**Hand-over note: servo axis for the catalogue customer**

I visited a distributor that sells motion parts from a catalogue to small builders of lathes, routers and feed tables. They want one servo axis, motor and drive as a set, at 3,000 sets a year. The works cost should stay below €350 a set.

**Motor**
- 3 kW at 380 V three-phase: 15 Nm at 2000 rpm, and 45 Nm for 3 s.
- 180 mm frame. It bolts to existing machines: 114.3 mm pilot, four M12 bolts on a 200 mm circle, and a 35 mm shaft reaching 79 mm from the face, with a 10 mm key and M12 in its end.
- Belts pull 1,470 N sideways at mid-key, with 490 N pushing towards the motor. Bearings must last 10,000 h at that load and full speed.
- At most 300 mm behind the face, 165 mm above the shaft's centre with the socket capped, and 23 kg, so that one fitter can lift it.
- It is sprayed with coolant: IP65. Air is 0 to 40 °C.
- Tables reverse under cut, so no lost motion. Position is read to 0.001°.
- Axes are horizontal; nothing has to be held with the power off.
- The position sensor must be replaceable with the motor on the machine.

**Drive**
- It stands in a cabinet space 125 mm wide, 250 mm high and 225 mm deep, before cables. IP20.
- With 0.01 kg m² of machine on the shaft, it stops from full speed in 0.2 s, six times a minute.
- Builders want a serial link between axes, and also wired enable, limit and stop signals.
- Settings are made at the front without a computer. An electrician must see whether it is still charged.
- It must pass IEC 61800-5-1.

The shaft needs protection in transit. The customer supplies the cables between the two units separately.

---

### What the duty asks

Rated power is 15 Nm × 209 rad/s = 3.1 kW. I estimate the rotor at 0.0044 kg m², so the stop takes 0.0144 × 209 / 0.2 = 15.0 Nm. It returns ½ × 0.0144 × 209² = 315 J, or 32 W at six stops a minute.

The belt pulls 38 mm ahead of the face. With bearing centres 23 and 208 mm behind it, the front bearing carries 1,470 × 246 / 185 = 1,955 N and the rear one 485 N.

### Choices that set the layout

| Choice | Taken | Alternative | Why it loses |
|---|---|---|---|
| Torque | direct drive | 5 Nm motor at 6000 rpm with a 3:1 gearhead | 5 arcminutes of backlash is 0.08° lost at each reversal |
| Winding | 12 tooth coils, 10 poles | overlapping coils | longer end turns and costlier insertion |
| Motor housing | extrusion | die casting | 1° of draft over 204 mm is 3.6 mm a side, all to be bored out |
| Drive cooling | fins with two fans | fins alone | 75 W at 5 W/m²K and 40 K needs 0.375 m²; such fins are 103 mm deep, and the drive about 183 mm wide |
| Drive boards | on edge, front to back | flat against the cabinet | the power board is 167 × 205 mm, and the space is 125 mm wide |

The cost limit decides the winding and the housing. It also favours one power module that holds rectifier, brake chopper and inverter.

### Torque from a 90 mm core

The stator has a 92 mm bore. The rotor's 4.5 mm magnets and 0.4 mm glass band reach 89.8 mm across, which leaves a 1.1 mm gap. At 45 Nm the shear there is 45 / (2π × 0.04545² × 0.09) = 39 kPa.

With 150 turns in series and about 1.5 mWb a pole, a phase gives 4.44 × 166.7 Hz × 150 × 0.933 × 0.0015 = 155 V, or 269 V between lines. That leaves room below 380 V. Torque is 2.2 Nm/A, so 15 Nm takes 6.8 A. Two parallel 0.95 mm wires then carry 4.8 A/mm². The peak takes about 22 A, 31 A at the crest, against a 35 A module and a 25 A socket.

At full speed a 19.7 g magnet pulls outward with 0.0197 × 0.042 × 209² = 36 N. Its 649 mm² of glue sees 0.06 MPa, and the band catches a tile whose glue fails.

### Shaft and bearings

The front bearing is a 6208. A retainer clamps its outer ring, so it takes thrust both ways. The rear 6206 floats against a wave spring as the shaft warms. With 490 N of thrust the front equivalent load is about 2.1 kN. A 29 kN rating then gives (29 / 2.1)³ million turns, or about 22,000 h.

The front circlip groove is the weakest shaft section: 1,470 N × 52 mm on 37.5 mm diameter is 15 MPa before the notch factor; even four times that is about a quarter of what C45 bears in reversed bending. At 45 Nm the key's 50 mm straight flank, standing 3 mm out, bears 17 MPa.

The lip seal runs on a separate hardened ring, because soft C45 would wear into a groove.

### Holding the core and keeping coolant out

The housing is shrunk on the core with 0.2 mm of interference. At 110 °C 0.03 mm of it is left, or about 70,000 × 0.03 / 160 × 5.6 / 80 = 0.9 MPa. That holds 0.15 × 0.9 × 2π × 80² × 90 = 489 Nm, so no set screw pierces the wall; the tolerances, still to be set, must not use it up. The corners are cut back to clear a socket on the M12 bolts.

The 2.5 mm O-rings on both spigots are squeezed by 19%. Flat gaskets go from 1.2 to 1 mm. Copper washers seal the retainer screws, which pass through the flange.

### A cold side and a live side

The drive's chassis wall divides it. On the left, two 38 mm fans blow up through eleven fins with 0.119 m² of surface; at 20 W/m²K, 75 W warms them by about 32 K. A shroud 0.5 mm from the fin tips keeps the air between them. On the right stand the boards. The 12 mm module reaches through a window in the wall, so the power board stands 12 mm from the sink's seat.

Four 400 V capacitors in series pairs carry the 540 V link and stand 800 V if they share it evenly; the drive trips at 775 V. Balancing resistors aren't in the model yet; they and the trip must be worked out for the cans' tolerance. The 100 ohm braking resistor takes 720² / 100 = 5.2 kW in pulses. The stop peaks at 15.0 × 209 = 3.1 kW.

The charge lamp hangs across these capacitors, through four 47 kohm resistors in series. On the 24 V supply, which needs 200 V, it could go dark while the link still held almost that much, and an electrician could get a shock. At 60 V it still gets (60 − 2) / 188 = 0.31 mA; at 20 mcd for 2 mA that is about 3 mcd; whether it shows in a lit cabinet is to be tested. At the 775 V trip each resistor drops 193 V and takes 0.8 W of its 1 W.

The power electronics are live. Reinforced insulation must separate them from the control side, whose 0 V is earthed; its converter and optocouplers are not drawn yet.

### Materials and processes at 3,000 sets

| Pieces | Material | Process, and what it asks |
|---|---|---|
| Housing, pedestal, heat sink | 6063-T6 | extruded, sawn, machined; constant section |
| Flange, rear shield, encoder cover | A380 | die-cast; draft, 0.5 mm stock on machined faces |
| Chassis | A380 | die-cast; slides for ribs and barbs |
| Laminations | M400-50A | progressive die; 0.5 mm, coated |
| Shaft; seal ring | C45; 100Cr6 | turned, ground; ring hardened |
| Balance rings | 6061-T6 | turned |
| Bearing retainer; encoder tether | S235; 301 | laser-cut |
| Shroud; fan holder, display bracket | 304; DX51D | laser-cut, one bend each |
| End insulators; case; guard | PA6-GF30 V0; PC-ABS V0; PC V0 | moulded; draft |
| Shaft sleeve; key caps | LDPE; silicone | moulded |
| Gaskets; insulating sheet, front panel | NBR; PC V0 | die-cut |
| Window | acrylic | laser-cut |
| Boards | FR4 | etched, placed, soldered |

Bearings, seals, magnets, encoder, sockets, fans, module, capacitors and screws are bought. The 23-bit encoder resolves 0.00004°.

### Leads

Three phase leads rise with slack through the pedestal to the power socket; the earth lead ends on a lug inside it. Seven encoder leads run to a socket on the rear cover, long enough for the cover to lie beside the motor. In the drive, the resistor's leads and the 24 V leads pass the wall through separate grommets. Ribbons join the boards.

### Assembly and service

The wound core drops into the warm housing from the front. Its leads are drawn up and soldered while both ends are open. The rotor goes in complete with its bearings and the flange; then come rear shield, encoder and cover. The encoder comes off with four cover screws, three tether screws and one hub screw. Slots in the tether let the new one be aligned with the poles.

The drive is built outward from the chassis: resistor, sink, fans and shroud on the left, then boards and case on the right.

### Check against the brief

| Target | Verdict |
|---|---|
| 3 kW, 15 Nm, 2000 rpm | met by calculation; heating to be tested |
| 45 Nm for 3 s | current suffices; voltage at full speed to be tested |
| Frame and machine interfaces | met: 180 mm frame, 114.3 mm pilot, four 13.5 mm holes on 200 mm, shaft 35 × 79 mm, 10 mm key, M12 |
| Shaft load, 10,000 h | met, about 22,000 h |
| 300 mm behind, 165 mm above | met, 271 and 149 mm |
| Motor 23 kg | met, 20.5 kg |
| IP65, IP20, 0 to 40 °C | to be tested |
| No lost motion, 0.001° | no gearing, and 23 bits resolve it; the encoder's accuracy is to be tested, and the pulley must sit on the key without play |
| Sensor replaced in place | met |
| Drive 125 × 250 × 225 mm | met, 113 × 225 × 201 mm over screws and guard |
| Stops | met by calculation: 32 W on a 60 W resistor; its heating to be tested |
| Serial link, wired signals | met: two RJ45, one 44-pin socket |
| Front settings, charge sign | settings met: five digits, five keys; by calculation the lamp, fed from the link itself, stays lit down to 60 V, how visibly is to be tested |
| IEC 61800-5-1 | to be tested |
| Shaft protected in transit | met: push-on sleeve |
| €350 | not costed; parts and labour must be added up before release |

Weak spots, of which the first two stay open:
- Leaving out a link choke saves money and room, but I estimate up to 4.7 A of ripple in capacitors rated for 5 A, a margin of 6%. Ripple and can temperature must be worked out; if they are too high, the choke goes in.
- The housing's corner walls are only 5.6 mm thick and carry more than the mean shrink stress, which is itself up to 70,000 × 0.2 / 160 = 88 MPa; they need a strain test. Their peak must first be worked out against 170 MPa proof stress, and the wall or the interference changed if it is too high.
- All three mounting screws of the drive need a tilted driver; the lower one is reached at about 3°, from under the front.
- There is no holding brake, so the set does not suit vertical axes.

design.py (build123d, millimetres) builds the pieces and their assembly, and ends with product, the parts list, where each made piece names the folder of its shop programs. Its other words: bodies: what moves as one, the first standing still; joins: how the copies of a body hold; joints: a tree, each at 0 in the pose drawn; stops: copies that meet at the end of a range; cables: drawn only; order: each copy with the way it comes from, and how far; show: about six seconds of the product at work; stands: false if it is held, hung or bolted down; mounted: what a wall, door or bench holds; yearly: how many are made in a year; spec: the ratings, loads, sizes and flows of such a product; drives: what moves each axis; tools: tool points with their payload. Part 1 of 3:

FILE: design.py
"""AC servo set: a 180 mm frame permanent-magnet motor (3 kW, 380 V, 15 Nm, 2000 rpm) and its drive."""
from math import atan2, cos, degrees, hypot, radians, sin, tan

from build123d import *


# ---- Motor. z runs along the shaft, rearward from the mounting face; y is up. ----
FRAME, FRAME_CORNER_D, FLANGE_T = 180, 233, 18
HALF = FRAME / 2
FLANGE_RIB = 3.5
STOCK = 0.5  # on the machined faces of castings
PILOT_D, PILOT_H, PILOT_RECESS_D, PILOT_FACE = 114.3, 3.2, 103.5, -2.5
BOLT_PCD, BOLT_HOLE = 200, 13.5
TIE_NEAR, TIE_FAR, TIE_SINK = 46.5, 78, 7
TIES = [(sx * a, sy * b) for a, b in ((TIE_NEAR, TIE_FAR), (TIE_FAR, TIE_NEAR)) for sx in (1, -1) for sy in (1, -1)]
GROOVE_R, GROOVE_DEPTH, GROOVE_RIBS = (64, 78), 4, 8
POCKET_R, POCKET_FLOOR, SPOKE_W = (34.5, 48.3), 9, 6
RETAINER_PCD, RETAINER_SCREWS, RETAINER_SEAT, RETAINER_SINK_D = 92, 6, 3, 8.5
SEALING_WASHER = (4.2, 8, 1)  # DIN 7603 A
RETAINER_D, RETAINER_BORE, RETAINER_T = 104, 70, 5
SEAL = (45, 62, 8)
SEAL_Z = -2
SEAL_RING_BORE, SEAL_RING_L = 39.96, 15  # shrunk on
FRONT_BEARING, FRONT_BEARING_Z = (40, 80, 18), 14  # 6208
REAR_BEARING, REAR_BEARING_Z = (30, 62, 16), 200  # 6206
HUB_END = FRONT_BEARING_Z + FRONT_BEARING[2]
HUB_FACE = HUB_END - 0.3  # short of the race, so that the retainer clamps it
SPIGOT_H, SPIGOT_PLAY, CORD, CORD_GROOVE = 7, 0.04, 2.5, (3.2, 2)
TIE_THREAD, PEDESTAL_THREAD, COVER_THREAD, TETHER_THREAD, POST_THREAD = 17, 9, 9, 6, 8

HOUSING_L, LOBE, LOBE_ROOT = 204, 56, 65
REAR = FLANGE_T + HOUSING_L
SLOT_X, SLOT_W, SLOT_DEPTH = 35, 5, 4
RIB_PITCH, RIB_DEPTH = 1.5, 0.4
REAR_REGISTER_D = 158
PEDESTAL, PEDESTAL_H, PEDESTAL_Z, PEDESTAL_BORE, PEDESTAL_HOLES = 39, 33, 202, 29, 31
PEDESTAL_RECESS = 36  # for the gasket, so that the pedestal's bare foot is earthed on the housing
LEAD_HOLE, LEAD_Z = 14, PEDESTAL_Z - 6
EARTH_LUG, LUG_THREAD = (-7.5, PEDESTAL_Z + 6), 8  # on the housing, inside the pedestal
TOOTHED_WASHER = (3.2, 6, 0.4)  # DIN 6798 A
GASKET_SHEET, GASKET_T = 1.2, 1  # as cut and as squeezed
SOCKET_Y = HALF + PEDESTAL_H + GASKET_T
SOCKET_FLANGE_T, SOCKET_BARREL, SEAT_CORNER = 3, (33, 19), 3
SOCKET_CUP = 13
LABEL, LABEL_Z = (36, 52), 88
SHIELD_T = 8
WAVE_SPRING_H, TAIL_HOLE = 2, 21
COVER_D, COVER_L, COVER_WALL, COVER_FOOT, COVER_HOLES = 92, 40, 3, 98, 82
COVER_PAD_Y, COVER_SOCKET_Z, COVER_SOCKET_HOLES, COVER_SOCKET_D = 48, 22, 23, 20  # MS3102 shell 14S
COVER_Z, COVER_SEAT, COVER_SEAT_FROM = REAR + SHIELD_T + GASKET_T, COVER_PAD_Y - 0.6, 5

RATED_TORQUE, PEAK_TORQUE, RATED_RPM = 15, 45, 2000  # Nm; the peak lasts 3 s
POLES, SLOTS = 10, 12
STACK_Z, STACK_L = 64, 90
LAMINATION_T = 0.5
LAMINATION_STEEL = "electrical steel M400-50A"  # non-oriented, EN 10106
LAMINATIONS = round(STACK_L / LAMINATION_T)
STATOR_D, STATOR_BORE = 160, 92
SHRINK = 0.2  # the housing is fitted at 150 C, and still grips with 0.03 at 110 C
TOOTH_W, SHOE_R, SLOT_FLOOR, SLOT_MOUTH, SLOT_CORNER = 14, 48.5, 70.5, 3, 1
PEG_R, PEG_D, PEG_HOLES = 75.5, 4, 6
PEG_PLAY, PEG_FLAT = 0.2, 2.6
INSULATOR_T, INSULATOR_H, LINER_T, WEDGE_T, WEDGE_W = 3.5, 15, 0.3, 0.5, 9.4  # over 3 of creepage from wire to core
COIL_R, NEEDLE_LANE = (SHOE_R + LINER_T + WEDGE_T, 67.5), 3
MAGNET_SEAT, MAGNET_R, MAGNET_W, BAND_T = 40, 44.5, 22, 0.4
MAGNET_L, MAGNET_PITCH = 29.5, 30  # the gaps take the glue and the tolerance of the stack
ROTOR_D, ROTOR_BORE, ROTOR_HOLE_R, ROTOR_HOLE_D = 84.6, 44, 32, 8
BALANCE_D, BALANCE_BORE, BALANCE_T = 88, 43.97, 6

SHAFT_D, SHAFT_OUT, SHAFT_SHOULDER, KEY_ANGLE = 35, 79, -4, 33
COLLAR_D, NECK_D, TAIL_D, TIP_D = 50, 37, 14, 9
TAIL_Z, TIP_Z, SHAFT_END = 220, 231, 247
BEARING_FIT, ROTOR_FIT = 0.012, 0.05  # interference
FRONT_CIRCLIP, REAR_CIRCLIP = (37.5, 1.75, 4.4), (28.6, 1.5, 3.5)  # DIN 471: groove, thickness, width
FRONT_GROOVE = (FRONT_BEARING_Z - FRONT_CIRCLIP[1] - 0.1, FRONT_BEARING_Z)
REAR_GROOVE = (REAR_BEARING_Z + REAR_BEARING[2], REAR_BEARING_Z + REAR_BEARING[2] + REAR_CIRCLIP[1] + 0.1)
OUTPUT_KEY, OUTPUT_KEY_Z = (10, 8, 60), -38  # DIN 6885 A
ROTOR_KEY, ROTOR_KEY_Z = (12, 8, 80), STACK_Z + STACK_L / 2  # DIN 6885 A
KEYWAY_DEPTH, KEY_FIT = 5, 0.02
NOSE_CENTRE, NOSE_THREAD, TAIL_CENTRE, TAIL_THREAD = 13.5, 28, 5, 10  # DIN 332 D
SLEEVE_TIP, SLEEVE_MOUTH = -82, SHAFT_SHOULDER - 0.5
SLEEVE_GRIP = 34.6
ENCODER_D, ENCODER_L, ENCODER_HUB, ENCODER_PCD = 46, 26, (15, 20), 34  # the head of the hub's screw turns sunk in the body, clear of the leads
TETHER_T, TETHER_PCD, TETHER_ARMS, TETHER_ARM_W, TETHER_SWEEP = 0.3, 68, 3, 2, 95
TETHER_Z = REAR + SHIELD_T

# ---- Drive. x runs from the shroud to the right, y from the front rearward, z up. ----
DRIVE_AT = (95, -8, 0)
DRIVE_W, DRIVE_D, DRIVE_H = 111, 184, 222
DRAFT = 1
SLOPE = tan(radians(DRAFT))
WALL_L, WALL_R = 40.5, 43.5
BACK_Y, BACK_T = 176, 4.5
BACK_RIBS, BACK_RIB_PITCH = 9, 8.8
MOUNT_D, MOUNT_HOLES = 5.5, [(6.5, 216.5), (105.5, 216.5)]
MOUNT_SLOT = (6.5, 6.5)  # open below, so that the drive is set down on a screw that is already in the panel
FASCIA_Y, FASCIA_SLANT, FASCIA_STEP, FASCIA_NOSE, FASCIA_DROP = 10, 2.5, 33, 2.3, 4.5
EARTH_X, EARTH_Z = (8.5, 20), 10.5
SHROUD_X, SHROUD_T, SHROUD_Y, SHROUD_Z, SHROUD_LIP = 0.7, 0.8, (13, 176), (3.5, 211), 6
SHROUD_TABS, SHROUD_TAB_W = (25, 80, 140), 8
SHROUD_POSTS, SPACERS, SPACER_STUD = [(28, 18), (171, 18)], [(29, 140), (155, 115)], 5
SHROUD_SCREWS = SHROUD_POSTS + SPACERS
SHROUD_NOTCH = (7, 9)  # clears the head of the lower mounting screw
SINK_Y, SINK_Z, SINK_BASE = (20, 164), (44, 210), 6
FINS, FIN_PITCH, FIN_FIRST, FIN_H = 11, 14, 22, 32.5
SINK_SCREWS = [(y, z) for y in (29, 141) for z in (54, 196)]
SINK_WASHER = (4.3, 8, 0.5)  # DIN 6798 A
FAN, FAN_H, FAN_HOLES, FAN_X, FAN_Y, FAN_Z = 38, 28, 30, 21, (58, 122), 14  # high enough for a driver to pass under them to the lower mounting screw
HOLDER_T, HOLDER_SCREWS = 1.5, [(84, 20.5), (96, 20.5)]
GROMMETS = LIVE_WAY, SAFE_WAY = (151, 15), (90, 34)  # one for the resistor's leads, one for the 24 V leads
GROMMET_HOLE, GROMMET_BORE = 16, 11  # the bore passes the receptacles and plugs, but no finger
RESISTOR, RESISTOR_AT, RESISTOR_EAR = (30, 8, 100), (23.5, 160), (11.5, 56)
RESISTOR_NUT, RESISTOR_SEAT = (6, 2.4), 3.5  # the screws come from behind, sunk in the back plate
CASE_WALL, CASE_FRONT_X = 2.4, 46
CASE_GAP = 0.8  # to the back plate, with room for the vestige of the gate
NOTCH_Y, NOTCH_X, NOTCH_Z, NOTCH_BLEND = (104, 116), 98, 208, 8
CASE_SCREW_Y, CASE_SCREW_X, FOOT_SCREW_X = (21.5, 165.5), 47.5, 49
CLIP_Y, CLIP_X, CLIP_L, BARB = (42, 114), (45.3, 47.5), 12, 0.6
WALL_NOTCH, WALL_NOTCH_Y = (7, 1.5), (47, 120)
CASE_WASHER = (3.2, 7, 0.5)
INLET, INLETS, INLET_PITCH, INLET_AT = (40, 2.5), 17, 7, (82, 95)  # in the floor of the case
OUTLET, OUTLETS, OUTLET_PITCH, OUTLET_AT = (5, 16), 3, 20, (17, 186)  # from the top of the case through the wall into the fins' air stream
DRIVE_LABEL, DRIVE_LABEL_AT = (60, 70), (81, 110)
PANEL_X, PANEL_Z, PANEL_T = (49, 108), (175, 219), 0.5
WINDOW, WINDOW_AT, WINDOW_T = (34, 12.5), (79, 198.5), 1.5
KEY_PITCH, KEY_Z, KEY_D, KEY_PLAY, KEY_TRAVEL = 7, 186, 3.6, 0.45, 0.25
KEYS = [(WINDOW_AT[0] + 0.5 + KEY_PITCH * k, KEY_Z) for k in range(-2, 3)]
LAMP_AT = (68, 164)
POLE_PITCH, TERMINAL_POLES, TERMINAL_W, TERMINAL_L, TERMINAL_Z = 13, 10, 19, 134, 82.5
TERMINAL_FRONT, TERMINAL_FLOOR, TERMINAL_BACK = -14.8, -8, 15
CONTACT_BORE, CONTACT_FIT = 5.6, 0.06  # interference
POLE_Z = [TERMINAL_Z + POLE_PITCH * ((TERMINAL_POLES - 1) / 2 - k) for k in range(TERMINAL_POLES)]
BARRIER_Z = [POLE_Z[0] + POLE_PITCH * (0.5 - k) for k in range(TERMINAL_POLES + 1)]
GUARD_T, GUARD_SIDE, GUARD_RAIL, LINK_T = 1.2, 1.5, 0.8, 0.8
GUARD_CATCH, HOOK_L = 1, 5.8  # the hooks find the block from this far aside
PORT_X, PORT_Z, PORT_BRIDGES, BRIDGE_W = (80.5, 96.5), (19.2, 140.8), (51.6, 106.4), 1.2
RJ45_Z = (115.5, 131.7)
IO_SOCKET, ENCODER_PORT = (79, 47.04), (35.2, 24.99)  # D-sub shells B and E: height of the middle, posts apart
DSUB_FLANGE_Y = 1

# Boards lie in (y, z) of the drive, the display board in (x, z).
POWER_X, POWER_T, POWER_Y, POWER_Z, POWER_CUT = 52.5, 2, (5, 172), (9, 214), (46, 170)
POWER_TOP = POWER_X + POWER_T
PILLARS, PILLAR_H = [(28, 15), (28, 160), (72, 15), (100, 160)], 25
POWER_SCREWS = [(166, 15), (166, 207), (56, 207)]
MODULE, MODULE_AT, MODULE_SCREWS = (48, 57, 12), (71, 102), 53  # EasyPIM 2B
MODULE_HOLES = [(MODULE_AT[0] + s * MODULE_SCREWS / 2, MODULE_AT[1]) for s in (1, -1)]
CONVERTER, CONVERTER_AT = (70, 48, 23.5), (97, 188.5)  # PV15
CONVERTER_PINS = [(-27, 10), (-27, -10), (27, 11.5), (27, -11.5)]  # minus and plus in, minus and plus out
CAPACITOR, CAPACITORS = (35, 50), [(151, 40 + 37 * k) for k in range(4)]
LAMP_RESISTOR, LAMP_RESISTORS = (3.2, 6.3, 0.6), [(122, 70 + 10 * k) for k in range(4)]  # in series, so that each drops under 200 V
BOARD_T = 1.6
CONTROL_X, CONTROL_Y, CONTROL_Z = POWER_TOP + PILLAR_H, (3.5, 106), (9, 166)
CONTROL_TOP = CONTROL_X + BOARD_T
DISPLAY_Y, DISPLAY_X, DISPLAY_Z = 10, (55.5, 106.5), (173.5, 214.5)
DISPLAY_SCREWS, DISPLAY_GAP = [(x, z) for x in (60, 102) for z in (178, 210)], 6
SHEET_T, BRACKET_Y = 1, DISPLAY_Y + BOARD_T + DISPLAY_GAP
BRACKET_SCREWS = [(34, 180), (34, 208)]
FILM_T = 0.5

SUB, UP, DOWN = Mode.SUBTRACT, (Align.CENTER, Align.CENTER, Align.MIN), (Align.CENTER, Align.CENTER, Align.MAX)
PITCH = {3: 0.5, 4: 0.7, 6: 1, 12: 1.75}


# ---- Sketches and features that many pieces use ----
def outline(points, plane=Plane.XY, radius=0):
    """A closed polygon on a plane, its corners rounded if a radius is given."""
    points = list(points)
    if sum(a[0] * b[1] - b[0] * a[1] for a, b in zip(points, points[1:] + points[:1])) < 0:
        points.reverse()
    with BuildSketch(plane) as sketch:
        Polygon(*points, align=None)
        if radius:
            fillet(sketch.vertices(), radius)
    return sketch.sketch


def turn(points, mode=Mode.ADD):
    """Revolves a half section of (radius, z) about z."""
    revolve(outline(points, Plane.XZ), Axis.Z, mode=mode)


def block(x, y, z, mode=Mode.ADD):
    """A box between two values along each axis."""
    with Locations((sum(x) / 2, sum(y) / 2, sum(z) / 2)):
        Box(abs(x[1] - x[0]), abs(y[1] - y[0]), abs(z[1] - z[0]), mode=mode)


def holes(places, d, depth):
    """Plain holes, down from each place."""
    with Locations(*places):
        Cylinder(d / 2, depth, align=DOWN, mode=SUB)


def tapped(places, d, depth):
    """Blind threads, their tap holes three pitches deeper."""
    holes(places, d, depth)
    holes(places, d - PITCH[d], depth + 3 * PITCH[d])


def span(middle, length):
    return middle - length / 2, middle + length / 2


def corners(u, v):
    return [(u[0], v[0]), (u[1], v[0]), (u[1], v[1]), (u[0], v[1])]


def square(side):
    return [(sx * side / 2, sy * side / 2) for sx, sy in ((1, 1), (-1, 1), (-1, -1), (1, -1))]


def circle(d, count, start=0):
    return [(d / 2 * cos(radians(start + 360 * k / count)), d / 2 * sin(radians(start + 360 * k / count))) for k in range(count)]


def at(points, z, flip=False):
    """Places at height z that look up, or down if flipped."""
    return [Location((x, y, z), (180 * flip, 0, 0)) for x, y in points]


def facing(point, way):
    """A place whose z points along way."""
    return Plane(point, z_dir=way).location


def on_wall(points, x, way=1):
    """Places on a plane of the drive that is parallel to its wall."""
    return [facing((x, y, z), (way, 0, 0)) for y, z in points]


def bent_section(points, t, r, plane=Plane.XY):
    """Sheet of thickness t to the left of a line of outer corners that turns left, bent at inside radius r."""
    ways = [(Vector(*b) - Vector(*a)).normalized() for a, b in zip(points, points[1:])]
    lefts = [Vector(-w.Y, w.X) for w in ways]
    inner = [Vector(*p) + (a + b) * (t / (1 + a.dot(b))) for p, a, b in zip(points, lefts[:1] + lefts, lefts + lefts[-1:])]
    with BuildSketch(plane) as sketch:
        with BuildLine():
            FilletPolyline(*points, radius=r + t)
            FilletPolyline(*inner, radius=r)
            Line(points[0], inner[0])
            Line(points[-1], inner[-1])
        make_face()
    return sketch.sketch


def four_lobes(eighth):
    """A whole outline from its eighth between the top and the diagonal."""
    quarter = eighth + [(y, x) for x, y in reversed(eighth)]
    return [p for k in range(4) for p in [((x, y), (y, -x), (-x, -y), (-y, x))[k] for x, y in quarter]]


def spigot(d, z, way):
    """Half section of a spigot's outside, from its root at z, with the O-ring groove and a lead-in."""
    r, (wide, deep) = (d - SPIGOT_PLAY) / 2, CORD_GROOVE
    return [(radius, z + way * h) for radius, h in ((r, 0), (r, 2), (r - deep, 2), (r - deep, 2 + wide), (r, 2 + wide), (r, SPIGOT_H - 1), (r - 0.5, SPIGOT_H))]


# ---- Motor: shields, housing and covers ----
def pilot_pocket():
    """One of the pockets between the spokes of the pilot."""
    with BuildPart() as part:
        with BuildSketch(Plane.XY.offset(-PILOT_H - STOCK)) as ring:
            Circle(POCKET_R[1])
            Circle(POCKET_R[0], mode=SUB)
            with PolarLocations(RETAINER_PCD / 2, RETAINER_SCREWS, 30):
                Rectangle(26, SPOKE_W, mode=SUB)
                Circle(5.4, mode=SUB)
        extrude(ring.sketch.faces().sort_by(Axis.X)[0], amount=POCKET_FLOOR + PILOT_H + STOCK, taper=2.5)
        fillet(part.edges().filter_by(lambda e: e.bounding_box().size.Z > POCKET_FLOOR), 0.9)
    return part.part


def front_flange_casting():
    """The flange as it leaves the die, with stock on its faces, spigot and seats."""
    face, nose, back, pocket = -STOCK, -PILOT_H - STOCK, FLANGE_T + STOCK, pilot_pocket()
    with BuildPart() as part:
        with BuildSketch(Plane.XY.offset(back)) as plate:
            Rectangle(FRAME, FRAME)
            Circle(FRAME_CORNER_D / 2, mode=Mode.INTERSECT)
            fillet(plate.vertices(), 6)
        extrude(amount=face - back, taper=1.2)
        turn([(0, nose), (PILOT_D / 2 + STOCK, nose), (PILOT_D / 2 + 2 * STOCK, face), (0, face)])
        turn([(0, back), (STATOR_D / 2 + 2 * STOCK, back), (STATOR_D / 2 + STOCK, back + SPIGOT_H), (0, back + SPIGOT_H)])
        # The inside is cored out round the bearing hub
        turn([(0, 13), (52, 13), (53, 4.5), (59.5, 4.5), (60, 8), (74.5, 8), (75.6, back + SPIGOT_H), (0, back + SPIGOT_H)], SUB)
        turn([(0, 13), (45.8, 13), (45, HUB_FACE + STOCK), (0, HUB_FACE + STOCK)])
        with Locations(*at(circle(RETAINER_PCD, RETAINER_SCREWS, 30), 13)):
            Cone(5.6, 5, HUB_FACE + STOCK - 13, align=UP)
        with BuildSketch(Plane.XY.offset(4)):
            with PolarLocations(60.5, RETAINER_SCREWS):
                Rectangle(33, 4.4)
        extrude(amount=16, taper=2)
        turn([(0, nose), (SEAL[1] / 2 - STOCK, nose), (SEAL[1] / 2 - 2 * STOCK, 5.5), (26.5, 5.5), (26, 12.5), (35.4, 12.5), (35.5, FRONT_BEARING_Z + STOCK),
              (FRONT_BEARING[1] / 2 - 1.1, FRONT_BEARING_Z + STOCK), (FRONT_BEARING[1] / 2 - 0.3, HUB_FACE + STOCK), (0, HUB_FACE + STOCK)], SUB)
        # The rim is cored from behind, each boss on its own rib
        with BuildSketch(Plane.XY.offset(back)):
            Rectangle(FRAME - 2 * FLANGE_RIB, FRAME - 2 * FLANGE_RIB)
            Circle(FRAME_CORNER_D / 2 - FLANGE_RIB, mode=Mode.INTERSECT)
            Circle(STATOR_D / 2 + 1.6, mode=SUB)
            for points, r in ((TIES, 6.5), (circle(BOLT_PCD, 4, 45), 10.5)):
                for x, y in points:
                    with Locations(Location((x, y), degrees(atan2(y, x)))):
                        Circle(r, mode=SUB)
                        Rectangle(44, FLANGE_RIB, mode=SUB)
        extrude(amount=6 - back, taper=2, mode=SUB)
        for points, d, z0, z1 in ((circle(BOLT_PCD, 4, 45), BOLT_HOLE - 0.4, face, back), (TIES, 10.6, face, TIE_SINK - STOCK), (TIES, 6.2, TIE_SINK - STOCK, back)):
            with Locations(*at(points, z0)):
                Cone(d / 2, d / 2 - (z1 - z0) * tan(radians(2)), z1 - z0, align=UP, mode=SUB)
        for d0, d1, z0, z1 in ((7.9, 7.4, nose, RETAINER_SEAT - STOCK), (4.1, 3.2, RETAINER_SEAT - STOCK, back), (3.2, 4.1, back, HUB_FACE + STOCK)):
            with Locations(*at(circle(RETAINER_PCD, RETAINER_SCREWS, 30), z0)):
                Cone(d0 / 2, d1 / 2, z1 - z0, align=UP, mode=SUB)
        # Groove in the face, with low ribs across it
        with BuildSketch(Plane.XY.offset(face)):
            Circle(GROOVE_R[1])
            Circle(GROOVE_R[0], mode=SUB)
        extrude(amount=1.5, taper=4, mode=SUB)
        with BuildSketch(Plane.XY.offset(face + 1.5)) as bays:
            Circle(GROOVE_R[1] - 1.5 * tan(radians(4)))
            Circle(GROOVE_R[0] + 1.5 * tan(radians(4)), mode=SUB)
            with PolarLocations(sum(GROOVE_R) / 2, GROOVE_RIBS):
                Rectangle(20, 4, mode=SUB)
        extrude(amount=GROOVE_DEPTH - face - 1.5, taper=4, mode=SUB)
        with PolarLocations(0, RETAINER_SCREWS):
            add(pocket, mode=SUB)
    return part.part


def flange_front_cut():
    """Turned outline of the flange's front, from the pilot to the seal's seat."""
    pilot, seat = PILOT_D / 2, SEAL[1] / 2
    return [(pilot, 0), (pilot, 0.5 - PILOT_H), (pilot - 0.5, -PILOT_H), (PILOT_RECESS_D / 2, -PILOT_H), (PILOT_RECESS_D / 2, PILOT_FACE),
            (seat + 0.4, PILOT_FACE), (seat, PILOT_FACE + 0.4), (seat, SEAL_Z + SEAL[2]), (27, SEAL_Z + SEAL[2])]


def flange_bore_cut():
    """Turned outline of the front bearing's seat."""
    seat = FRONT_BEARING[1] / 2
    return [(seat + 0.6, HUB_FACE), (seat, HUB_FACE - 0.6), (seat, FRONT_BEARING_Z), (36, FRONT_BEARING_Z), (36, 13), (27, 13)]


def make_front_flange():
    casting, rim = front_flange_casting(), FRAME_CORNER_D / 2 + 5
    with BuildPart() as part:
        add(casting)
        turn([(0, -10), (rim, -10), (rim, 0), *flange_front_cut(), *flange_bore_cut()[::-1], (60, HUB_FACE), (60, FLANGE_T + SPIGOT_H),
              *spigot(STATOR_D, FLANGE_T, 1)[::-1], (rim, FLANGE_T), (rim, 40), (0, 40)], SUB)
        holes(at(circle(BOLT_PCD, 4, 45), 0, True), BOLT_HOLE, FLANGE_T)
        holes(at(TIES, 0, True), 6.6, FLANGE_T)
        holes(at(TIES, 0, True), 11, TIE_SINK)
        retainer = at(circle(RETAINER_PCD, RETAINER_SCREWS, 30), PILOT_FACE, True)
        holes(retainer, 4.5, HUB_FACE - PILOT_FACE)
        holes(retainer, RETAINER_SINK_D, RETAINER_SEAT - PILOT_FACE)
    return part.part


def housing_profile():
    """The extrusion's outside: four flat lobes, each with two slots and finely ribbed flanks."""
    left, right = span(SLOT_X, SLOT_W)
    points = [(left, HALF), (left, HALF - SLOT_DEPTH), (right, HALF - SLOT_DEPTH), (right, HALF)]
    for x in (right + 1.7 + RIB_PITCH * k for k in range(11)):
        points += [(x - 0.5, HALF), (x, HALF - RIB_DEPTH), (x + 0.5, HALF)]
    points += [(LOBE - 0.7, HALF), (LOBE, HALF - 0.7)]
    for y in (HALF - 2.5 - RIB_PITCH * k for k in range(14)):
        points += [(LOBE, y + 0.5), (LOBE - RIB_DEPTH, y), (LOBE, y - 0.5)]
    return four_lobes(points + [(LOBE, LOBE_ROOT)])


def housing_bore():
    """Bored outline of the housing: the stator stops on the step between its seat and the rear register."""
    seat, register, step = STATOR_D / 2, REAR_REGISTER_D / 2, STACK_Z + STACK_L - FLANGE_T
    return [(seat + 0.5, 0), (seat, 1), (seat, step), (register, step), (register, HOUSING_L - 1), (register + 0.5, HOUSING_L)]


def pedestal_places(y):
    return [facing((x, y, PEDESTAL_Z + z), (0, 1, 0)) for x, z in square(PEDESTAL_HOLES)]


LEAD_PLACE, LUG_PLACE = facing((0, HALF, LEAD_Z), (0, 1, 0)), Location((EARTH_LUG[0], HALF, EARTH_LUG[1]), (-90, 0, 180))
TETHER_POSTS = circle(TETHER_PCD, TETHER_ARMS, 90)


def make_housing():
    with BuildPart() as part:
        extrude(outline(housing_profile()), amount=HOUSING_L)
        turn([(0, 0), *housing_bore(), (0, HOUSING_L)], SUB)
        holes(at(TIES, HOUSING_L), 5, HOUSING_L)  # screw ports
        holes(at(TIES, HOUSING_L) + at(TIES, 0, True), 6, TIE_THREAD)
        holes([Pos(0, 0, -FLANGE_T) * LEAD_PLACE], LEAD_HOLE, 15)
        tapped([Pos(0, 0, -FLANGE_T) * place for place in pedestal_places(HALF)], 3, PEDESTAL_THREAD)
        tapped([Pos(0, 0, -FLANGE_T) * LUG_PLACE], 4, LUG_THREAD)
    return part.part


def rear_shield_casting():
    """The rear shield as it leaves the die; z = 0 is the face that lies on the housing."""
    back, hub, wall = SHIELD_T + STOCK, REAR_BEARING_Z - REAR - 1 - STOCK, SHIELD_T - 4
    seat = REAR_BEARING_Z + REAR_BEARING[2] + WAVE_SPRING_H - REAR
    with BuildPart() as part:
        extrude(outline(four_lobes([(LOBE, HALF), (LOBE, LOBE_ROOT)]), Plane.XY.offset(-STOCK), 1.5), amount=back + STOCK, taper=2)
        # Spigot, bearing hub, ribs and the encoder's well
        turn([(0, -STOCK), (REAR_REGISTER_D / 2 + 2 * STOCK, -STOCK), (REAR_REGISTER_D / 2 + STOCK, -SPIGOT_H - STOCK), (0, -SPIGOT_H - STOCK)])
        turn([(0, -SPIGOT_H - STOCK), (74.6, -SPIGOT_H - STOCK), (73.8, wall), (46.5, wall), (46, -1), (0, -1)], SUB)
        turn([(0, hub), (35.5, hub), (36.5, -1), (0, -1)])
        with BuildSketch(Plane.XY.offset(wall)):
            with PolarLocations(55, 4, 45):
                Rectangle(42, 4)
        extrude(amount=-9, taper=3)
        with Locations(*[Location((x, y, wall), degrees(atan2(y, x))) for x, y in square(COVER_HOLES)]):
            Cone(4.2, 4.8, wall + SPIGOT_H + STOCK, align=DOWN)
        with Locations(*at(square(COVER_HOLES), back)):
            Cone(1.2, 1.55, COVER_THREAD, align=DOWN, mode=SUB)
        turn([(0, hub), (REAR_BEARING[1] / 2 - 0.3, hub), (REAR_BEARING[1] / 2 - 1.1, seat - STOCK), (26, seat - STOCK), (25.7, -1), (9.7, -1), (10, 3),
              (41.6, 3), (42, back), (0, back)], SUB)
        with Locations(*at(TETHER_POSTS, 3)):
            Cone(4.4, 4, back - 3, align=UP)
    return part.part


def shield_bore_cut():
    """Turned outline of the rear bearing's seat, in which the outer race floats."""
    seat, mouth = REAR_BEARING[1] / 2 + 0.01, REAR_BEARING_Z - REAR - 1
    floor = REAR_BEARING_Z + REAR_BEARING[2] + WAVE_SPRING_H - REAR
    return [(seat + 0.6, mouth), (seat, mouth + 0.6), (seat, floor), (25, floor)]


def make_rear_shield():
    casting, bore = rear_shield_casting(), shield_bore_cut()
    with BuildPart() as part:
        add(casting)
        turn([(0, -30), (120, -30), (120, 0), *spigot(REAR_REGISTER_D, 0, -1), (45, -SPIGOT_H), (45, bore[0][1]), *bore, (0, bore[-1][1])], SUB)
        holes(at([(0, 0)], SHIELD_T), TAIL_HOLE, SHIELD_T + 2)
        block((-100, 100), (-100, 100), (SHIELD_T, SHIELD_T + 5), SUB)
        holes(at(TIES, SHIELD_T), 6.6, SHIELD_T)
        tapped(at(square(COVER_HOLES), SHIELD_T), 4, COVER_THREAD)
        tapped(at(TETHER_POSTS, SHIELD_T), 3, TETHER_THREAD)
    return part.part


def encoder_cover_casting():
    with BuildPart() as part:
        with BuildSketch(Plane.XY.offset(-STOCK)):
            RectangleRounded(COVER_FOOT, COVER_FOOT, 8)
        extrude(amount=4 + STOCK, taper=3)
        with BuildSketch() as cup:
            Circle(COVER_D / 2)
            with Locations((0, COVER_PAD_Y + 0.4)):
                Rectangle(36, 20, align=(Align.CENTER, Align.MAX))
            fillet(cup.vertices(), 2)
        extrude(amount=COVER_L, taper=1)
        with BuildSketch(Plane.XY.offset(-STOCK)) as room:
            Circle(COVER_D / 2 - COVER_WALL)
            with Locations((0, COVER_PAD_Y - 5.5)):
                Rectangle(30, 20, align=(Align.CENTER, Align.MAX))
            fillet(room.vertices().filter_by(lambda v: v.Y > COVER_PAD_Y - 6 and abs(v.X) > 14), 2)
        extrude(amount=COVER_L - COVER_WALL + STOCK, taper=1.5, mode=SUB)
        fillet(part.edges().group_by(Axis.Z)[-1], 1)
    return part.part


def cover_socket_places(y):
    return [facing((x, y, COVER_SOCKET_Z + z), (0, 1, 0)) for x, z in square(COVER_SOCKET_HOLES)]


def make_encoder_cover():
    casting = encoder_cover_casting()
    with BuildPart() as part:
        add(casting)
        block((-60, 60), (-60, 60), (-5, 0), SUB)
        block((-30, 30), (COVER_SEAT, 60), (COVER_SEAT_FROM, COVER_L + 1), SUB)
        holes(at(square(COVER_HOLES), 4), 4.5, 4)
        holes([facing((0, COVER_PAD_Y, COVER_SOCKET_Z), (0, 1, 0))], COVER_SOCKET_D, 10)
        holes(cover_socket_places(COVER_PAD_Y), 3, 10)
    return part.part


def socket_seat(side, spacing, bore):
    """The square, bore and four screw holes of a socket's seat."""
    with BuildSketch() as sketch:
        RectangleRounded(side, side, SEAT_CORNER)
        Circle(bore / 2, mode=SUB)
        with Locations(*square(spacing)):
            Circle(1.7, mode=SUB)
    return sketch.sketch


def make_pedestal():
    with BuildPart() as part:
        extrude(socket_seat(PEDESTAL, PEDESTAL_HOLES, PEDESTAL_BORE), amount=PEDESTAL_H)
        holes(at([(0, 0)], 0, True), PEDESTAL_RECESS, GASKET_T)
    return part.part


def make_pedestal_gasket():
    with BuildPart() as part:
        with BuildSketch():
            Circle(PEDESTAL_RECESS / 2 - 0.2)
            Circle(PEDESTAL_BORE / 2 + 0.3, mode=SUB)
        extrude(amount=GASKET_SHEET)
    return part.part


def make_socket_gasket():
    with BuildPart() as part:
        extrude(socket_seat(33, COVER_SOCKET_HOLES, COVER_SOCKET_D), amount=GASKET_SHEET)
    return part.part


def make_cover_gasket():
    with BuildPart() as part:
        with BuildSketch():
            RectangleRounded(COVER_FOOT, COVER_FOOT, 8)
            Circle(COVER_D / 2 - COVER_WALL, mode=SUB)
            with Locations(*square(COVER_HOLES)):
                Circle(2.25, mode=SUB)
        extrude(amount=GASKET_SHEET)
    return part.part


def make_retainer():
    with BuildPart() as part:
        with BuildSketch():
            Circle(RETAINER_D / 2)
            Circle(RETAINER_BORE / 2, mode=SUB)
        extrude(amount=RETAINER_T)
        holes(at(circle(RETAINER_PCD, RETAINER_SCREWS, 30), RETAINER_T), 4, RETAINER_T)
    return part.part


# ---- Motor: stator ----
def beside_tooth(r, w):
    """The point r along a tooth and w off its middle, seen from the slot beside it, which lies on +y."""
    a = radians(180 / SLOTS)
    return r * sin(a) - w * cos(a), r * cos(a) + w * sin(a)


def slot_corners(mouth):
    """A slot's corners, anticlockwise from the right lip, with the lips this far apart."""
    a, w = radians(180 / SLOTS), TOOTH_W / 2
    right = [(mouth / 2, (SHOE_R - mouth / 2 * sin(a)) / cos(a)), beside_tooth(SHOE_R, w), beside_tooth((SLOT_FLOOR - w * sin(a)) / cos(a), w)]
    return right + [(-x, y) for x, y in reversed(right)]


def slot_sketch():
    with BuildSketch() as sketch:
        Polygon((SLOT_MOUTH / 2, STATOR_BORE / 2 - 1), *slot_corners(SLOT_MOUTH), (-SLOT_MOUTH / 2, STATOR_BORE / 2 - 1), align=None)
        fillet(sketch.vertices().filter_by(lambda v: abs(v.X) > SLOT_MOUTH), SLOT_CORNER)
    return sketch.sketch


def slotted_ring(outside, bore):
    slot = slot_sketch()
    with BuildSketch() as sketch:
        Circle(outside / 2)
        Circle(bore / 2, mode=SUB)
        with PolarLocations(0, SLOTS, 180 / SLOTS):
            add(slot, mode=SUB)
    return sketch.sketch


def make_stator_lamination():
    with BuildPart() as part:
        extrude(slotted_ring(STATOR_D + SHRINK, STATOR_BORE), amount=LAMINATION_T)
        holes(at(circle(2 * PEG_R, PEG_HOLES), LAMINATION_T), PEG_D, LAMINATION_T)
    return part.part


def make_end_insulator():
    """Covers an end of the core and walls the coil ends in. A round peg locates it; a flat one clocks it, and leaves room for the moulding's shrinkage."""
    with BuildPart() as part:
        extrude(slotted_ring(STATOR_D - 4, STATOR_BORE + 0.8), amount=INSULATOR_T)
        turn([(72, INSULATOR_T), (73.6, INSULATOR_T), (73.4, INSULATOR_H), (72.2, INSULATOR_H)])
        with BuildSketch(Plane.XY.offset(INSULATOR_T)):
            with PolarLocations(SHOE_R - 1, SLOTS):
                Rectangle(1.6, 18)
        extrude(amount=INSULATOR_H - INSULATOR_T, taper=1)
        with BuildSketch():
            with Locations((PEG_R, 0)):
                Circle((PEG_D - PEG_PLAY) / 2)
            with Locations((-PEG_R, 0)):
                SlotOverall(PEG_D - PEG_PLAY, PEG_FLAT, rotation=90)
        extrude(amount=-2)
    return part.part


LINER_CORNERS, LINER_L = slot_corners(SLOT_MOUTH), STACK_L + 2 * INSULATOR_T


def make_slot_liner():
    with BuildPart() as part:
        extrude(bent_section(LINER_CORNERS, LINER_T, SLOT_CORNER - LINER_T), amount=LINER_L, dir=(0, 0, 1))
    return part.part


def make_slot_wedge():
    """Lies on the liner's lips and shuts the slot."""
    a = radians(180 / SLOTS)
    roof = lambda r: [(x, (r - abs(x) * sin(a)) / cos(a)) for x in (WEDGE_W / 2, 0, -WEDGE_W / 2)]
    with BuildPart() as part:
        extrude(outline(roof(COIL_R[0]) + roof(COIL_R[0] - WEDGE_T)[::-1]), amount=LINER_L)
    return part.part


def make_phase_separator():
    """Folded paper in the needle's lane; it springs against both coils and stands out beyond the liners' ends."""
    low, high = COIL_R[0] + 1.8, SLOT_FLOOR - LINER_T
    fold = [(NEEDLE_LANE / 2, low), (NEEDLE_LANE / 2, high), (-NEEDLE_LANE / 2, high), (-NEEDLE_LANE / 2, low)]
    with BuildPart() as part:
        extrude(bent_section(fold, LINER_T, 1), amount=LINER_L / 2 + 6, both=True)
    return part.part


def coil_build(r):
    """How thick a coil is, r along its tooth."""
    a = radians(180 / SLOTS)
    return r * tan(a) - NEEDLE_LANE / 2 / cos(a) - TOOTH_W / 2 - LINER_T


def make_coil():
    """75 turns round the tooth on +y, drawn as the room that their copper fills to 43%."""
    w = TOOTH_W / 2 + LINER_T
    with BuildPart() as part:
        for r in COIL_R:
            with BuildSketch(Plane.XZ.offset(-r)):
                RectangleRounded(2 * (w + coil_build(r)), LINER_L + 2 * coil_build(r), coil_build(r))
        loft()
        block((-w, w), (0, STATOR_D), span(0, LINER_L), SUB)
    return part.part


# ---- Motor: rotor ----
def shaft_steps():
    """Diameter, start and end of each step of the shaft."""
    collar, bearing = STACK_Z - BALANCE_T, REAR_BEARING_Z
    neck = STACK_Z + STACK_L + BALANCE_T + 1
    return [(SHAFT_D, -SHAFT_OUT, SHAFT_SHOULDER), (FRONT_BEARING[0] + BEARING_FIT, SHAFT_SHOULDER, HUB_END), (COLLAR_D, HUB_END, collar),
            (ROTOR_BORE + ROTOR_FIT, collar, neck), (NECK_D, neck, bearing), (REAR_BEARING[0] + BEARING_FIT, bearing, TAIL_Z),
            (TAIL_D, TAIL_Z, TIP_Z), (TIP_D - 0.02, TIP_Z, SHAFT_END)]


def shaft_outline(stock=(0,) * 8):
    """Half section of the steps, each with its grinding stock, and a lead-in on every outer corner."""
    points, sizes = [], [0] + [d for d, _, _ in shaft_steps()] + [0]
    for (d, z0, z1), more, before, after in zip(shaft_steps(), stock, sizes, sizes[2:]):
        points += [(d / 2 - 0.5, z0), (d / 2 + more, z0 + 0.5 + more)] if before < d else [(d / 2 + more, z0)]
        points += [(d / 2 + more, z1 - 0.5 - more), (d / 2 - 0.5, z1)] if after < d else [(d / 2 + more, z1)]
    return points


def key_plane(d, z):
    """The floor of a keyway on top of a diameter."""
    return Plane((0, d / 2 - KEYWAY_DEPTH, z), x_dir=(0, 0, 1), z_dir=(0, 1, 0))


def make_shaft():
    with BuildPart() as part:
        turn([(0, -SHAFT_OUT), *shaft_outline(), (0, SHAFT_END)])
        for clip, groove in ((FRONT_CIRCLIP, FRONT_GROOVE), (REAR_CIRCLIP, REAR_GROOVE)):
            turn(corners((clip[0] / 2, COLLAR_D / 2), groove), SUB)
        for (w, h, length), d, z in ((OUTPUT_KEY, SHAFT_D, OUTPUT_KEY_Z), (ROTOR_KEY, ROTOR_BORE, ROTOR_KEY_Z)):
            with BuildSketch(key_plane(d, z)):
                SlotOverall(length - KEY_FIT, w - KEY_FIT)
            extrude(amount=h, mode=SUB)
        tapped(at([(0, 0)], -SHAFT_OUT, True), 12, NOSE_THREAD)
        tapped(at([(0, 0)], SHAFT_END), 4, TAIL_THREAD)
        turn([(0, -SHAFT_OUT), (NOSE_CENTRE / 2, -SHAFT_OUT), (0, NOSE_CENTRE / 2 / tan(radians(30)) - SHAFT_OUT)], SUB)
        turn([(0, SHAFT_END), (TAIL_CENTRE / 2, SHAFT_END), (0, SHAFT_END - TAIL_CENTRE / 2 / tan(radians(30)))], SUB)
    return part.part


def rotor_keyway():
    with BuildSketch() as sketch:
        with Locations((0, ROTOR_BORE / 2)):
            RectangleRounded(ROTOR_KEY[0] + 0.1, 7, 0.5)
    return sketch.sketch


def make_rotor_lamination():
    with BuildPart() as part:
        with BuildSketch():
            Circle(ROTOR_D / 2)
            with PolarLocations(MAGNET_SEAT + 3, POLES, 90):
                Rectangle(6, MAGNET_W + 0.2, mode=SUB)
            Circle(ROTOR_BORE / 2, mode=SUB)
            add(rotor_keyway(), mode=SUB)
            with PolarLocations(ROTOR_HOLE_R, POLES, 90 + 180 / POLES):
                Circle(ROTOR_HOLE_D / 2, mode=SUB)
        extrude(amount=LAMINATION_T)
    return part.part


def make_balance_ring():
    with BuildPart() as part:
        turn(corners((BALANCE_BORE / 2, BALANCE_D / 2), (0, BALANCE_T)))
        chamfer(part.edges().filter_by(GeomType.CIRCLE), 0.5)
    return part.part


def make_seal_ring():
    """The hardened track of the lip seal."""
    with BuildPart() as part:
        turn(corners((SEAL_RING_BORE / 2, SEAL[0] / 2), (0, SEAL_RING_L)))
        chamfer(part.edges().filter_by(GeomType.CIRCLE), 0.5)
    return part.part


def make_magnet():
    with BuildPart() as part:
        Cylinder(MAGNET_R, MAGNET_L, align=UP)
        block(span(0, MAGNET_W), (MAGNET_SEAT, MAGNET_R + 1), (0, MAGNET_L), Mode.INTERSECT)
    return part.part


def make_tube(bore, outside, length):
    with BuildPart() as part:
        Cylinder(outside / 2, length, align=UP)
        Cylinder(bore / 2, length, align=UP, mode=SUB)
    return part.part


def make_key(w, h, length):
    with BuildPart() as part:
        with BuildSketch():
            SlotOverall(length, w)
        extrude(amount=h)
    return part.part


def sleeve_rib(rows, mode):
    """The hood over the key: rows of z, half width and height."""
    loft([outline([(-w, 12), (w, 12), (w, top), (-w, top)], Plane.XY.offset(z)) for z, w, top in rows], ruled=True, mode=mode)


def make_shaft_sleeve():
    """Shipping sleeve, pulled off before use; a short straight seat stretches over the shaft's end. z = 0 is its closed end."""
    length, grip = SLEEVE_MOUTH - SLEEVE_TIP, SLEEVE_GRIP / 2
    with BuildPart() as part:
        turn([(0, 0), (18.7, 0), (19.2, 0.5), (20.1, length - 1.2), (20.8, length - 1.2), (20.8, length), (0, length)])
        sleeve_rib([(0.6, 6.1, 17.6), (12, 6.35, 21.8), (length, 7.5, 23)], Mode.ADD)
        turn([(0, 1.4), (grip - 0.3, 1.4), (grip, 3.6), (grip, 6), (SHAFT_D / 2 + 0.2, 7), (18.7, length), (0, length)], SUB)
        sleeve_rib([(7.2, 5.1, 16.5), (13, 5.2, 20.7), (length, 6.3, 21.8)], SUB)
        holes(at([(0, 0)], 1.4), 1.5, 1.4)
    return part.part


# ---- Motor: bought parts ----
def make_inner_ring(bore, outside, width):
    r, rim = bore / 2, (bore + 0.3 * (outside - bore)) / 2
    with BuildPart() as part:
        turn([(r, 1), (r + 1, 0), (rim, 0), (rim, width), (r + 1, width), (r, width - 1)])
        with Locations((0, 0, width / 2)):
            Torus((bore + outside) / 4, 0.15 * (outside - bore) + 0.03, mode=SUB)
    return part.part


def make_outer_ring(bore, outside, width):
    """The outer race with the balls and seals."""
    inner, lip, rim = (bore + 0.3 * (outside - bore)) / 2 + 0.05, outside / 2 - 0.13 * (outside - bore), outside / 2
    with BuildPart() as part:
        turn([(inner, 0.6), (lip, 0.6), (lip, 0), (rim - 1, 0), (rim, 1), (rim, width - 1), (rim - 1, width), (lip, width), (lip, width - 0.6), (inner, width - 0.6)])
        with Locations((0, 0, width / 2)):
            Torus((bore + outside) / 4, 0.15 * (outside - bore))
    return part.part


def make_lip_seal():
    bore, rim, width = SEAL[0] / 2 - 0.15, SEAL[1] / 2 + 0.12, SEAL[2]
    with BuildPart() as part:
        turn([(rim, 0), (rim, width), (rim - 2, width), (rim - 2, 2), (bore + 3, 2), (bore + 2.5, 6.5), (bore + 1, 6.5), (bore, 5.3), (bore, 4.7), (bore + 1, 2.5),
              (bore + 0.5, 0.8), (bore + 3, 0.8), (bore + 3.6, 0)])
    return part.part


def make_o_ring(bore):
    with BuildPart() as part:
        Torus((bore + CORD) / 2, CORD / 2)
    return part.part


def make_wave_spring():
    t, wave = 0.6, 28.5
    rise = WAVE_SPRING_H + 0.04 - t
    line = [(wave * k / 8, rise / 2 * (1 + cos(radians(45 * k))) - 0.02) for k in range(-10, 11)]
    with BuildPart() as part:
        with BuildSketch(Plane.XZ):
            with BuildLine():
                lower = Spline(*line)
                upper = Spline(*[(x, z + t) for x, z in line])
                Line(lower @ 0, upper @ 0)
                Line(lower @ 1, upper @ 1)
            make_face()
        extrude(amount=40, both=True)
        turn([(27, -1), (30.5, -1), (30.5, 4), (27, 4)], Mode.INTERSECT)
    return part.part


def make_circlip(groove, t, wide):
    lug = 0.75 * wide
    with BuildPart() as part:
        with BuildSketch():
            with Locations((0, -0.2 * wide)):
                Circle(groove / 2 + 0.8 * wide)
            with Locations(*[(x, groove / 2 + 0.65 * wide) for x in (-wide, wide)]):
                Circle(lug)
                Circle(0.38 * lug, mode=SUB)
            Circle(groove / 2, mode=SUB)
            with Locations((0, groove / 2 + 2)):
                Rectangle(0.63 * wide, 10, mode=SUB)
        extrude(amount=t)
    return part.part


def make_encoder_body():
    with BuildPart() as part:
        Cylinder(ENCODER_D / 2, ENCODER_L, align=UP)
        chamfer(part.edges().group_by(Axis.Z)[-1], 1)
        holes(at([(0, 0)], ENCODER_L), ENCODER_HUB[0] + 0.1, ENCODER_L)
        holes(at(circle(ENCODER_PCD, 3, 90), 0, True), 3, 7)
        block((-8, 8), (12, 18), (ENCODER_L, ENCODER_L + 4))  # keyed seven-way plug
    return part.part


def make_encoder_hub():
    d, length = ENCODER_HUB
    with BuildPart() as part:
        turn([(TIP_D / 2, 0.6), (TIP_D / 2 + 0.6, 0), (d / 2, 0), (d / 2, length), (2.25, length), (2.25, length - 3.5), (TIP_D / 2, length - 3.5)])
    return part.part


def make_tether():
    """Three curved arms give 0.3 N/mm along the shaft and 170 N/mm across it, and resist turning with 320 Nm/rad.
    The slots let the encoder be aligned with the poles."""
    r, hub = TETHER_PCD / 2, ENCODER_D / 2 - 1
    with BuildPart() as part:
        with BuildSketch() as sketch:
            Circle(r + TETHER_ARM_W / 2)
            Circle(r - TETHER_ARM_W / 2, mode=SUB)
            with PolarLocations(r, TETHER_ARMS, 90 + (TETHER_SWEEP + 360 / TETHER_ARMS) / 2 - 2):
                Rectangle(8, 8, mode=SUB)
            Circle(hub)
            with PolarLocations(r - 6, TETHER_ARMS, 90 + TETHER_SWEEP):
                RectangleRounded(18, 7, 1.2)
            with PolarLocations(r, TETHER_ARMS, 90):
                RectangleRounded(9, 13, 1.5)
            fillet(sketch.vertices().filter_by(lambda v: abs(abs(hypot(v.X, v.Y) - r) - TETHER_ARM_W / 2) < 0.001 or abs(hypot(v.X, v.Y) - hub) < 0.001 and v.Y), 0.6)
            Circle(10, mode=SUB)
            with Locations(*circle(ENCODER_PCD, 3, 90)):
                Circle(1.7, mode=SUB)
            with PolarLocations(r, TETHER_ARMS, 90):
                SlotOverall(8, 3.4, rotation=90, mode=SUB)
        extrude(amount=TETHER_T)
    return part.part

def make_socket(side, spacing, barrel, shell, pins, pin_d):
    """A round flange socket: barrel above z = 0, shell and solder cups below."""
    with BuildPart() as part:
        extrude(socket_seat(side, spacing, 1), amount=SOCKET_FLANGE_T)
        turn([(0, -8), (shell / 2, -8), (shell / 2, 0), (barrel[0] / 2, 0), (barrel[0] / 2, SOCKET_FLANGE_T + barrel[1]), (barrel[0] / 2 - 2.5, SOCKET_FLANGE_T + barrel[1]),
              (barrel[0] / 2 - 2.5, 6), (0, 6)])
        with Locations(*at(pins, -SOCKET_CUP)):
            Cylinder(pin_d / 2, SOCKET_CUP + barrel[1], align=UP)
    return part.part


def make_dust_cap():
    """The socket's rubber cap, tethered to the gasket under its flange; z = 0 is the flange's underside."""
    barrel, top, loop = SOCKET_BARREL[0] / 2, SOCKET_FLANGE_T + SOCKET_BARREL[1] + 3, 13
    with BuildPart() as part:
        extrude(Pos(0, 0, -GASKET_T / 2) * socket_seat(PEDESTAL, PEDESTAL_HOLES, 27.5), amount=GASKET_SHEET / 2, both=True)
        turn([(barrel, 6.5), (18.8, 6.5), (18.8, top - 2), (19.5, top - 2), (19.5, top), (16, top), (15, top - 0.6), (0, top - 0.6), (0, top - 3), (barrel, top - 3)])
        with BuildSketch(Plane.XY.offset(top - 2)):
            with Locations((-22.5, 0)):
                SlotOverall(11, 8)
        extrude(amount=1.5)
        with BuildSketch(Plane.XZ):
            with Locations((PEDESTAL / 2, top - loop)):
                Circle(loop)
                Circle(loop - GASKET_T, mode=SUB)
                Rectangle(loop, 2 * loop, align=(Align.MIN, Align.CENTER), mode=Mode.INTERSECT)
            with Locations((PEDESTAL / 2 - 1, top - GASKET_T / 2)):
                Rectangle(2, GASKET_T)
        extrude(amount=2, both=True)
    return part.part


def make_earth_lug():
    with BuildPart() as part:
        with BuildSketch():
            Circle(4)
            with Locations((-7, 0)):
                Rectangle(12, 4.5)
            Circle(2.15, mode=SUB)
        extrude(amount=0.8)
        block((-13, -7), (-2.25, 2.25), (0.8, 4))
    return part.part


def make_label(size):
    with BuildPart() as part:
        with BuildSketch():
            RectangleRounded(*size, 2)
        extrude(amount=0.15)
    return part.part


def make_socket_screw(d, length):
    """ISO 4762."""
    head, key = {4: (7, 3), 6: (10, 5)}[d]
    with BuildPart() as part:
        turn([(0, -length), (0.4 * d, -length), (d / 2, 0.1 * d - length), (d / 2, 0), (head / 2, 0), (head / 2, 0.9 * d), (0.45 * head, d), (0, d)])
        with BuildSketch(Plane.XY.offset(d)):
            RegularPolygon(key / 2, 6, major_radius=False)
        extrude(amount=-0.55 * d, mode=SUB)
    return part.part


def cross_recess(d, top):
    for plane in (Plane.XZ, Plane.YZ):
        extrude(outline([(-0.5 * d, top), (-0.15 * d, top - 0.5 * d), (0.15 * d, top - 0.5 * d), (0.5 * d, top)], plane), amount=0.11 * d, both=True, mode=SUB)


def make_pan_screw(d, length):
    """ISO 7045."""
    head, high = {3: (5.6, 2.4), 4: (8, 3.1)}[d]
    with BuildPart() as part:
        turn([(0, -length), (0.38 * d, -length), (d / 2, 0.12 * d - length), (d / 2, 0), (head / 2, 0), (head / 2, high), (0, high)])
        fillet(part.edges().group_by(Axis.Z)[-1], 0.5 * high)
        cross_recess(d, high)
    return part.part


def make_tapping_screw(length):
    """ST 4.2, pan head."""
    d, head, high = 4.2, 8, 3.5
    with BuildPart() as part:
        turn([(0, -length), (0.1 * d, -length), (d / 2, 0.8 * d - length), (d / 2, 0), (head / 2, 0), (head / 2, high), (0, high)])
        fillet(part.edges().group_by(Axis.Z)[-1], 0.42 * high)
        cross_recess(d, high)
    return part.part


def make_countersunk_screw(length):
    """ISO 10642, M3."""
    with BuildPart() as part:
        turn([(0, -length), (1.2, -length), (1.5, 0.3 - length), (1.5, -1.86), (3.36, 0), (0, 0)])
        with BuildSketch():
            RegularPolygon(1, 6, major_radius=False)
        extrude(amount=-1.3, mode=SUB)
    return part.part


# ---- Drive: chassis and cooling ----
def fall(x):
    """What the draft takes off the drive's faces at x, either side of the wall."""
    return SLOPE * max(x - WALL_R, WALL_L - x, 0)


def fascia_y(x):
    return FASCIA_Y - x * tan(radians(FASCIA_SLANT))


def on_top(x, y, below=0):
    return Location((x, y, DRIVE_H - fall(x)), (0, DRAFT, 0)) * Pos(0, 0, -below)


def on_bottom(x, y, below=0):
    return Location((x, y, fall(x)), (0, 180 - DRAFT, 0)) * Pos(0, 0, -below)


EARTH_PLACES = [Location((x, fascia_y(x), EARTH_Z), (90, -FASCIA_SLANT, 0)) for x in EARTH_X]
RESISTOR_PLACE = Location((RESISTOR_AT[0], BACK_Y + fall(RESISTOR_AT[0]), RESISTOR_AT[1]), (90, -DRAFT, 0))
RESISTOR_HOLES = [(s * RESISTOR_EAR[0], s * RESISTOR_EAR[1]) for s in (1, -1)]
RESISTOR_SCREWS = [RESISTOR_PLACE * place for place in at(RESISTOR_HOLES, -RESISTOR_SEAT, True)]
LUG_SCREWS = [on_top(CASE_SCREW_X, y, CASE_WALL) for y in CASE_SCREW_Y] + [on_bottom(FOOT_SCREW_X, y, CASE_WALL) for y in CASE_SCREW_Y]
MODULE_WINDOW = (MODULE_SCREWS + 14, MODULE[1] + 6)
SHROUD_FACE = SHROUD_X + SHROUD_T
SPACER_H = WALL_L - SINK_BASE - SHROUD_FACE


def back_front():
    """The front of the back plate in plan, drafted both ways from the wall."""
    return [(x, BACK_Y + fall(x)) for x in (-5, WALL_L, WALL_R, DRIVE_W + 5)]


def wall_openings():
    """Window for the power module, ways for the leads and outlets for the case's air."""
    with BuildPart() as part:
        with BuildSketch(Plane.YZ.offset(WALL_R)):
            with Locations(MODULE_AT):
                RectangleRounded(*MODULE_WINDOW, 4)
            with Locations(*GROMMETS):
                Circle(GROMMET_HOLE / 2 + 0.15)
            with Locations(OUTLET_AT):
                with GridLocations(0, OUTLET_PITCH, 1, OUTLETS):
                    RectangleRounded(*OUTLET, 1.5)
        extrude(amount=WALL_L - WALL_R, taper=3)
    return part.part
